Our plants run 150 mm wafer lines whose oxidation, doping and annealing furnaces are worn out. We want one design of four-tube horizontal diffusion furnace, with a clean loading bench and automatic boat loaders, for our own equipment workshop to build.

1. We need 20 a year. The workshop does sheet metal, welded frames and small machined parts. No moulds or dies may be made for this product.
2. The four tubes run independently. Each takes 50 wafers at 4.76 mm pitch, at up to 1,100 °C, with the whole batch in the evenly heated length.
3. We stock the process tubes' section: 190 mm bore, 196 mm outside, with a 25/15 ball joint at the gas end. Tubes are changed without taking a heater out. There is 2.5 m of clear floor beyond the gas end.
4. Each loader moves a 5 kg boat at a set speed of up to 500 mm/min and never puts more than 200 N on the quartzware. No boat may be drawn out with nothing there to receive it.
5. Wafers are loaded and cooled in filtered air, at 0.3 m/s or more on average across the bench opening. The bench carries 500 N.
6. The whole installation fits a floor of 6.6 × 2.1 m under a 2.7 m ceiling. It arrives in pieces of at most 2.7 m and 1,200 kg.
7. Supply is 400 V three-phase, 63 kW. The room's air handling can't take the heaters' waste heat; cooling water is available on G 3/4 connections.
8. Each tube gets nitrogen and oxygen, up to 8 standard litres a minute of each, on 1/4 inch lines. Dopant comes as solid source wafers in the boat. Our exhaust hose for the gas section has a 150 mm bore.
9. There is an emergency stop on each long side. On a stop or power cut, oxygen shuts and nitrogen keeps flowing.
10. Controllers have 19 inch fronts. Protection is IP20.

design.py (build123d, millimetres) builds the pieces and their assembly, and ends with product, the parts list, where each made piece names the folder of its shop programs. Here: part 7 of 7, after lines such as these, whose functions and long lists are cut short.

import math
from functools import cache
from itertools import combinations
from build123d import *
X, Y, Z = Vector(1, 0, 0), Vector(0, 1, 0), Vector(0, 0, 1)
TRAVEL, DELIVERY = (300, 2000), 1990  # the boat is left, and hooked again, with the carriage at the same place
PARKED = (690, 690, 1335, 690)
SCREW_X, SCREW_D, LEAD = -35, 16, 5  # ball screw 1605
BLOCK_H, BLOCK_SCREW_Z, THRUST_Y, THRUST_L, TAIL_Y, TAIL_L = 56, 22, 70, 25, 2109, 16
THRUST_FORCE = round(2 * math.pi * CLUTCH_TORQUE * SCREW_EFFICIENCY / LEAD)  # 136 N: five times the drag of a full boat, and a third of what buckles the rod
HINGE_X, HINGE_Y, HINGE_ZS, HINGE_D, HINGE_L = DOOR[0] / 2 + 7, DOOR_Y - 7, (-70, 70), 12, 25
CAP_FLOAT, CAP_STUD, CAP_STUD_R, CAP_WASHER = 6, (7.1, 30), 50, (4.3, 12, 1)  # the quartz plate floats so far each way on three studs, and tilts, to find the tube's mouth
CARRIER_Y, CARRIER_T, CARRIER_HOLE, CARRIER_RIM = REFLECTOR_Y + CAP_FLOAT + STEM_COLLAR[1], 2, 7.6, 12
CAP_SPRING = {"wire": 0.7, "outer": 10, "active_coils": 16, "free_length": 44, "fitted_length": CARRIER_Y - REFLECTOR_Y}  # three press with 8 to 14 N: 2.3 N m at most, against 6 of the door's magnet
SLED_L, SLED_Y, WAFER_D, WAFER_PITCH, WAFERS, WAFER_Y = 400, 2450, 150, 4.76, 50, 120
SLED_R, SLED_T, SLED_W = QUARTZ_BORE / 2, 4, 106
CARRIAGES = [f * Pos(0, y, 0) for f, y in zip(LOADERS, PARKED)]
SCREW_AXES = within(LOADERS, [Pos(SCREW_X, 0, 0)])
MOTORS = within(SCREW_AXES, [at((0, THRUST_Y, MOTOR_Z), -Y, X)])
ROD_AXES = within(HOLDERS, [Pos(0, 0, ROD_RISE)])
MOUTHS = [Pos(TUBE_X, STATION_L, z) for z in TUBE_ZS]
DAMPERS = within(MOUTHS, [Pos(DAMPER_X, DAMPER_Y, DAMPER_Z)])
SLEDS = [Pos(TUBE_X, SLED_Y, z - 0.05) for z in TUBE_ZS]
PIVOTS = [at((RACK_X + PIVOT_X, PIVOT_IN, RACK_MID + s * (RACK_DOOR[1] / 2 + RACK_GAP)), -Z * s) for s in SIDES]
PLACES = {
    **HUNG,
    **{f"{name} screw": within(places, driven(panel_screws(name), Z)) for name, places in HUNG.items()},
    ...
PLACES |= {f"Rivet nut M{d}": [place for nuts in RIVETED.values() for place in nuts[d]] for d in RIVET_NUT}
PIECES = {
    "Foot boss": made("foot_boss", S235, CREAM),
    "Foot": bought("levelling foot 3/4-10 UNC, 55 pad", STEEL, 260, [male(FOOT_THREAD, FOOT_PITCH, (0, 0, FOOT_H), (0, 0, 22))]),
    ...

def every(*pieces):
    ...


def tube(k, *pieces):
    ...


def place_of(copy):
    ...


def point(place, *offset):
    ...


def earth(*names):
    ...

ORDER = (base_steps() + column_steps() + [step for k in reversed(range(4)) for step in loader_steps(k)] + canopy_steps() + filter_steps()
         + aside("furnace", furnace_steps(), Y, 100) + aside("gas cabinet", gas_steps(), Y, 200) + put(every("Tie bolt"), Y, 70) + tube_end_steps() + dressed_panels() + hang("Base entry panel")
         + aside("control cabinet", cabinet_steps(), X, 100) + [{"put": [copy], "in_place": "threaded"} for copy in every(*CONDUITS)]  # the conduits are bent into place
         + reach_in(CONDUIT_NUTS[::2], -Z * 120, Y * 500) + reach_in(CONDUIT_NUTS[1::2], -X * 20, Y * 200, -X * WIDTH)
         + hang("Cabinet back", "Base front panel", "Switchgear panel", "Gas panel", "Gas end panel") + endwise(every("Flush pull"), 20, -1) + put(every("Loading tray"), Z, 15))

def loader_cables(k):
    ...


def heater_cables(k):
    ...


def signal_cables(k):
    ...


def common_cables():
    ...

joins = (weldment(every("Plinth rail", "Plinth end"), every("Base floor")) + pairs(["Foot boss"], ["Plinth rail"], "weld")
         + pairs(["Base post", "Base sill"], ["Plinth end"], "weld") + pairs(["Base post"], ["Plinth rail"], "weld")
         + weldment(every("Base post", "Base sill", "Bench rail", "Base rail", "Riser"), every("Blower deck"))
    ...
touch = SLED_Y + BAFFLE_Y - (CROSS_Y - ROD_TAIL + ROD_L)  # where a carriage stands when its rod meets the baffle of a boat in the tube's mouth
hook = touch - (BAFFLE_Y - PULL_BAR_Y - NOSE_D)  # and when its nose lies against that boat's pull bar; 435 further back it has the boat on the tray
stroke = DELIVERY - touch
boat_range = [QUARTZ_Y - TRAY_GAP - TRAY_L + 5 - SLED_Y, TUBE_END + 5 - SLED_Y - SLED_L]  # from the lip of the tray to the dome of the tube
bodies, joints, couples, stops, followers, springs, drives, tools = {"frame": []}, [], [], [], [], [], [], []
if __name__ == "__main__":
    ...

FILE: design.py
    for k, parked in enumerate(PARKED):
        n, fitted = k + 1, k < 2
        bodies |= {
            f"carriage {n}": tube(k, "Carriage plate", "Ball bushing", "Bushing screw", "Nut bracket", "Bracket screw", "Ball nut", "Ball nut screw", "Arm", "Arm screw", "Arm pin", "Post", "Cross clamp",
                                  "Cross rod", "Rod holder", "Holder screw", "Stop pin", "Thumb screw", "Rod screw"),
            f"rod {n}": tube(k, "Rod sleeve", "Rod lever", "Lever screw", *["Push rod"] * fitted),
            f"screw {n}": tube(k, "Ball screw", "Thrust inner ring", "Tail inner ring", "Tail clip", "Encoder magnet", "Lock nut", "Clutch hub", "Clutch nut", "Clutch set screw", "Screw pulley"),
            f"rotor {n}": tube(k, "Motor rotor", "Motor pulley", "Pulley set screw"),
            f"door {n}": tube(k, "Tube door", "Reflector", "Door pad", "Cap stud", "Cap spring", "Cap washer", "Cap stud screw", "Door knob", "Door knob screw", "Hinge leaf"),
            f"cap {n}": tube(k, "Cap carrier", "Stem collar", "Stem set screw", "Tube cap"),
            f"damper {n}": tube(k, "Damper blade", "Damper knob", "Knob set screw"),
        }
        joints += [
            {"name": f"loader {n}", "type": "slide", "on": "frame", "moves": f"carriage {n}", "at": point(CARRIAGES[k], SCREW_X, 0, 0), "axis": Y, "range": [y - parked for y in TRAVEL],
             "after": {f"door {n}": 90}},  # door switch and tray switch hold the motor's driver off until the door is open and the tray is in
            {"name": f"rod {n}", "type": "hinge", "on": f"carriage {n}", "moves": f"rod {n}", "at": ROD_AXES[k].position, "axis": -Y, "range": [0, 180], "holds_by": tube(k, "Rod screw", "Rod sleeve")},
            {"name": f"screw {n}", "type": "hinge", "on": "frame", "moves": f"screw {n}", "at": point(SCREW_AXES[k], 0, THRUST_Y, 0), "axis": Y},
            {"name": f"rotor {n}", "type": "hinge", "on": "frame", "moves": f"rotor {n}", "at": MOTORS[k].position, "axis": Y},
            {"name": f"door {n}", "type": "hinge", "on": "frame", "moves": f"door {n}", "at": point(MOUTHS[k], HINGE_X, HINGE_Y, 0), "axis": Z, "range": [0, 90], "holds_by": "hand"},  # one magnet keeps it shut, another open
            {"name": f"cap {n}", "type": "slide", "on": f"door {n}", "moves": f"cap {n}", "at": point(MOUTHS[k], 0, CARRIER_Y, 0), "axis": Y, "range": [-CAP_FLOAT, CAP_FLOAT]},
            {"name": f"damper {n}", "type": "hinge", "on": "frame", "moves": f"damper {n}", "at": DAMPERS[k].position, "axis": Y, "holds_by": tube(k, "Damper body", "Damper blade")},
        ]
        couples += [{"follows": f"screw {n}", "drive": f"loader {n}", "ratio": -360 / LEAD, "between": tube(k, "Ball screw", "Ball nut"), "unit": True},
                    {"follows": f"rotor {n}", "drive": f"screw {n}", "between": tube(k, "Motor pulley", "Screw pulley"), "belt": f"Belt-{n}"}]
        stops += [{"joint": f"loader {n}", "at": y - parked, "between": [bushing, buffer]} for y, bushing, buffer in zip(TRAVEL, tube(k, "Ball bushing")[1::2], tube(k, "Buffer"))]
        stops += [{"joint": f"rod {n}", "at": end, "between": [f"Rod lever-{n}", pin]} for end, pin in zip((180, 0), tube(k, "Stop pin"))]
        stops += [{"joint": f"door {n}", "at": 0, "between": tube(k, "Tube door", "Mouth frame")}, {"joint": f"door {n}", "at": 90, "between": tube(k, "Door knob", "Door holder")}]
        stops += [{"joint": f"cap {n}", "at": -CAP_FLOAT, "between": tube(k, "Stem collar", "Reflector")}, {"joint": f"cap {n}", "at": CAP_FLOAT, "between": tube(k, "Cap carrier", "Cap washer")[:2]}]
        followers += [{"joint": f"cap {n}", "between": tube(k, "Tube cap", "Process tube"), "toward": 1}]
        springs += [{"copy": copy, "from": [f"door {n}", place_of(copy).position], "to": [f"cap {n}", point(place_of(copy), 0, 0, CAP_SPRING["fitted_length"])]} for copy in tube(k, "Cap spring")]
        # The motor could give 2 N m at the screw, but the clutch limits the force; 500 mm a minute at most
        drives += [{"joint": f"loader {n}", "by": tube(k, "Motor stator", "Motor rotor"), "rated": 120, "peak": THRUST_FORCE, "speed": 8.3}]
        tools += [{"on": f"Rod holder-{n}", "at": ROD_AXES[k].position, "payload_kg": 5}]  # the boat slides on the tube's floor, and doesn't hang on the holder
        if fitted:
            bodies[f"boat {n}"] = tube(k, "Sled", "Wafer load")
            joints += [{"name": f"boat {n}", "type": "slide", "on": "frame", "moves": f"boat {n}", "at": point(SLEDS[k], 0, SLED_L / 2, -SLED_R), "axis": Y,
                        "range": boat_range, "after": {f"door {n}": 90}, "lifts_off": True, "comes_out": True}]
            stops += [{"joint": f"boat {n}", "at": boat_range[1], "between": tube(k, "Sled", "Process tube")}]
    bodies |= {"cabinet door": every("Cabinet door", "Pane", "Latch body", "Latch screw") + earth("door"), "latch": every("Latch plug", "Latch cam", "Cam screw"), "main switch": every("Breaker handle")}
    joints += [{"name": "cabinet door", "type": "hinge", "on": "frame", "moves": "cabinet door", "at": PIVOTS[0].position, "axis": Z, "range": [0, 111], "after": {"latch": 90}, "holds_by": "hand"},
               {"name": "latch", "type": "hinge", "on": "cabinet door", "moves": "latch", "at": PLACES["Latch plug"][0].position, "axis": Y, "holds_by": every("Latch body", "Latch plug")},  # its quarter-turn stops lie inside it
               {"name": "main switch", "type": "hinge", "on": "frame", "moves": "main switch", "at": PLACES["Breaker handle"][0].position, "axis": X, "holds_by": every("Main breaker", "Breaker handle")}]  # likewise
    stops += [{"joint": "cabinet door", "at": 0, "between": ["Cabinet door-1", "Latch keeper-1"]}, {"joint": "cabinet door", "at": 111, "between": ["Cabinet door-1", "Cabinet post-2"]}]

    def loaders_at(y):
        return {f"loader {k + 1}": y - parked for k, parked in enumerate(PARKED)}

    def boats_at(y):
        return {name: y for name in bodies if name.startswith("boat")}

    def all_four(joint, value):
        return {f"{joint} {k + 1}": value for k in range(4)}

    product = {
        "name": "Four-tube horizontal diffusion furnace with boat loaders",
        "yearly": 20,
        "pieces": PIECES,
        "bodies": bodies,
        "joins": joins,
        "joints": joints,
        "stops": stops,
        "couples": couples,
        "followers": followers,
        "springs": springs,
        "drives": drives,
        "tools": tools,
        "cables": [run for k in range(4) for run in loader_cables(k) + heater_cables(k) + signal_cables(k)] + common_cables(),
        "order": ORDER,
        # The rods push the boats into the hot zone and come back; the doors shut for the run; then the rods go in again, are turned nose down, and pull the boats back
        "show": [{"light": True, "move": {**all_four("door", 90), **all_four("damper", 45), "latch": 90}, "seconds": 0.6},
                 {"move": {**loaders_at(touch), "cabinet door": 70}, "seconds": 0.7},
                 {"move": {**loaders_at(DELIVERY), **boats_at(stroke)}, "seconds": 1},
                 {"move": {**loaders_at(TRAVEL[0]), "cabinet door": 0}, "seconds": 1.1},
                 {"move": {**all_four("door", 0), "latch": 0}, "seconds": 0.5},
                 {"move": all_four("door", 90), "seconds": 0.5},
                 {"move": loaders_at(hook + stroke), "seconds": 1.1},
                 {"move": all_four("rod", 180), "seconds": 0.5},
                 {"move": {**loaders_at(hook), **boats_at(0)}, "seconds": 1},
                 {"move": all_four("rod", 0), "seconds": 0.4}],
        "carries": [{"on": ["Bench top-1"], "newtons": 500}],
        "spec": {"grams": 2000000, "volts": 400, "watts": 63000, "ip": 20, "mates": [["Radiator-1", "G3/4"]],
                 "loads": [{"on": "Rod holder-1", "newtons": THRUST_FORCE, "way": -Y}],
                 "hot": {copy: degrees for name, degrees in (("Coil", 1250), ("Transformer", 110), ("Inner fibre", 1000), ("Outer fibre", 250)) for copy in every(name)}},
    }
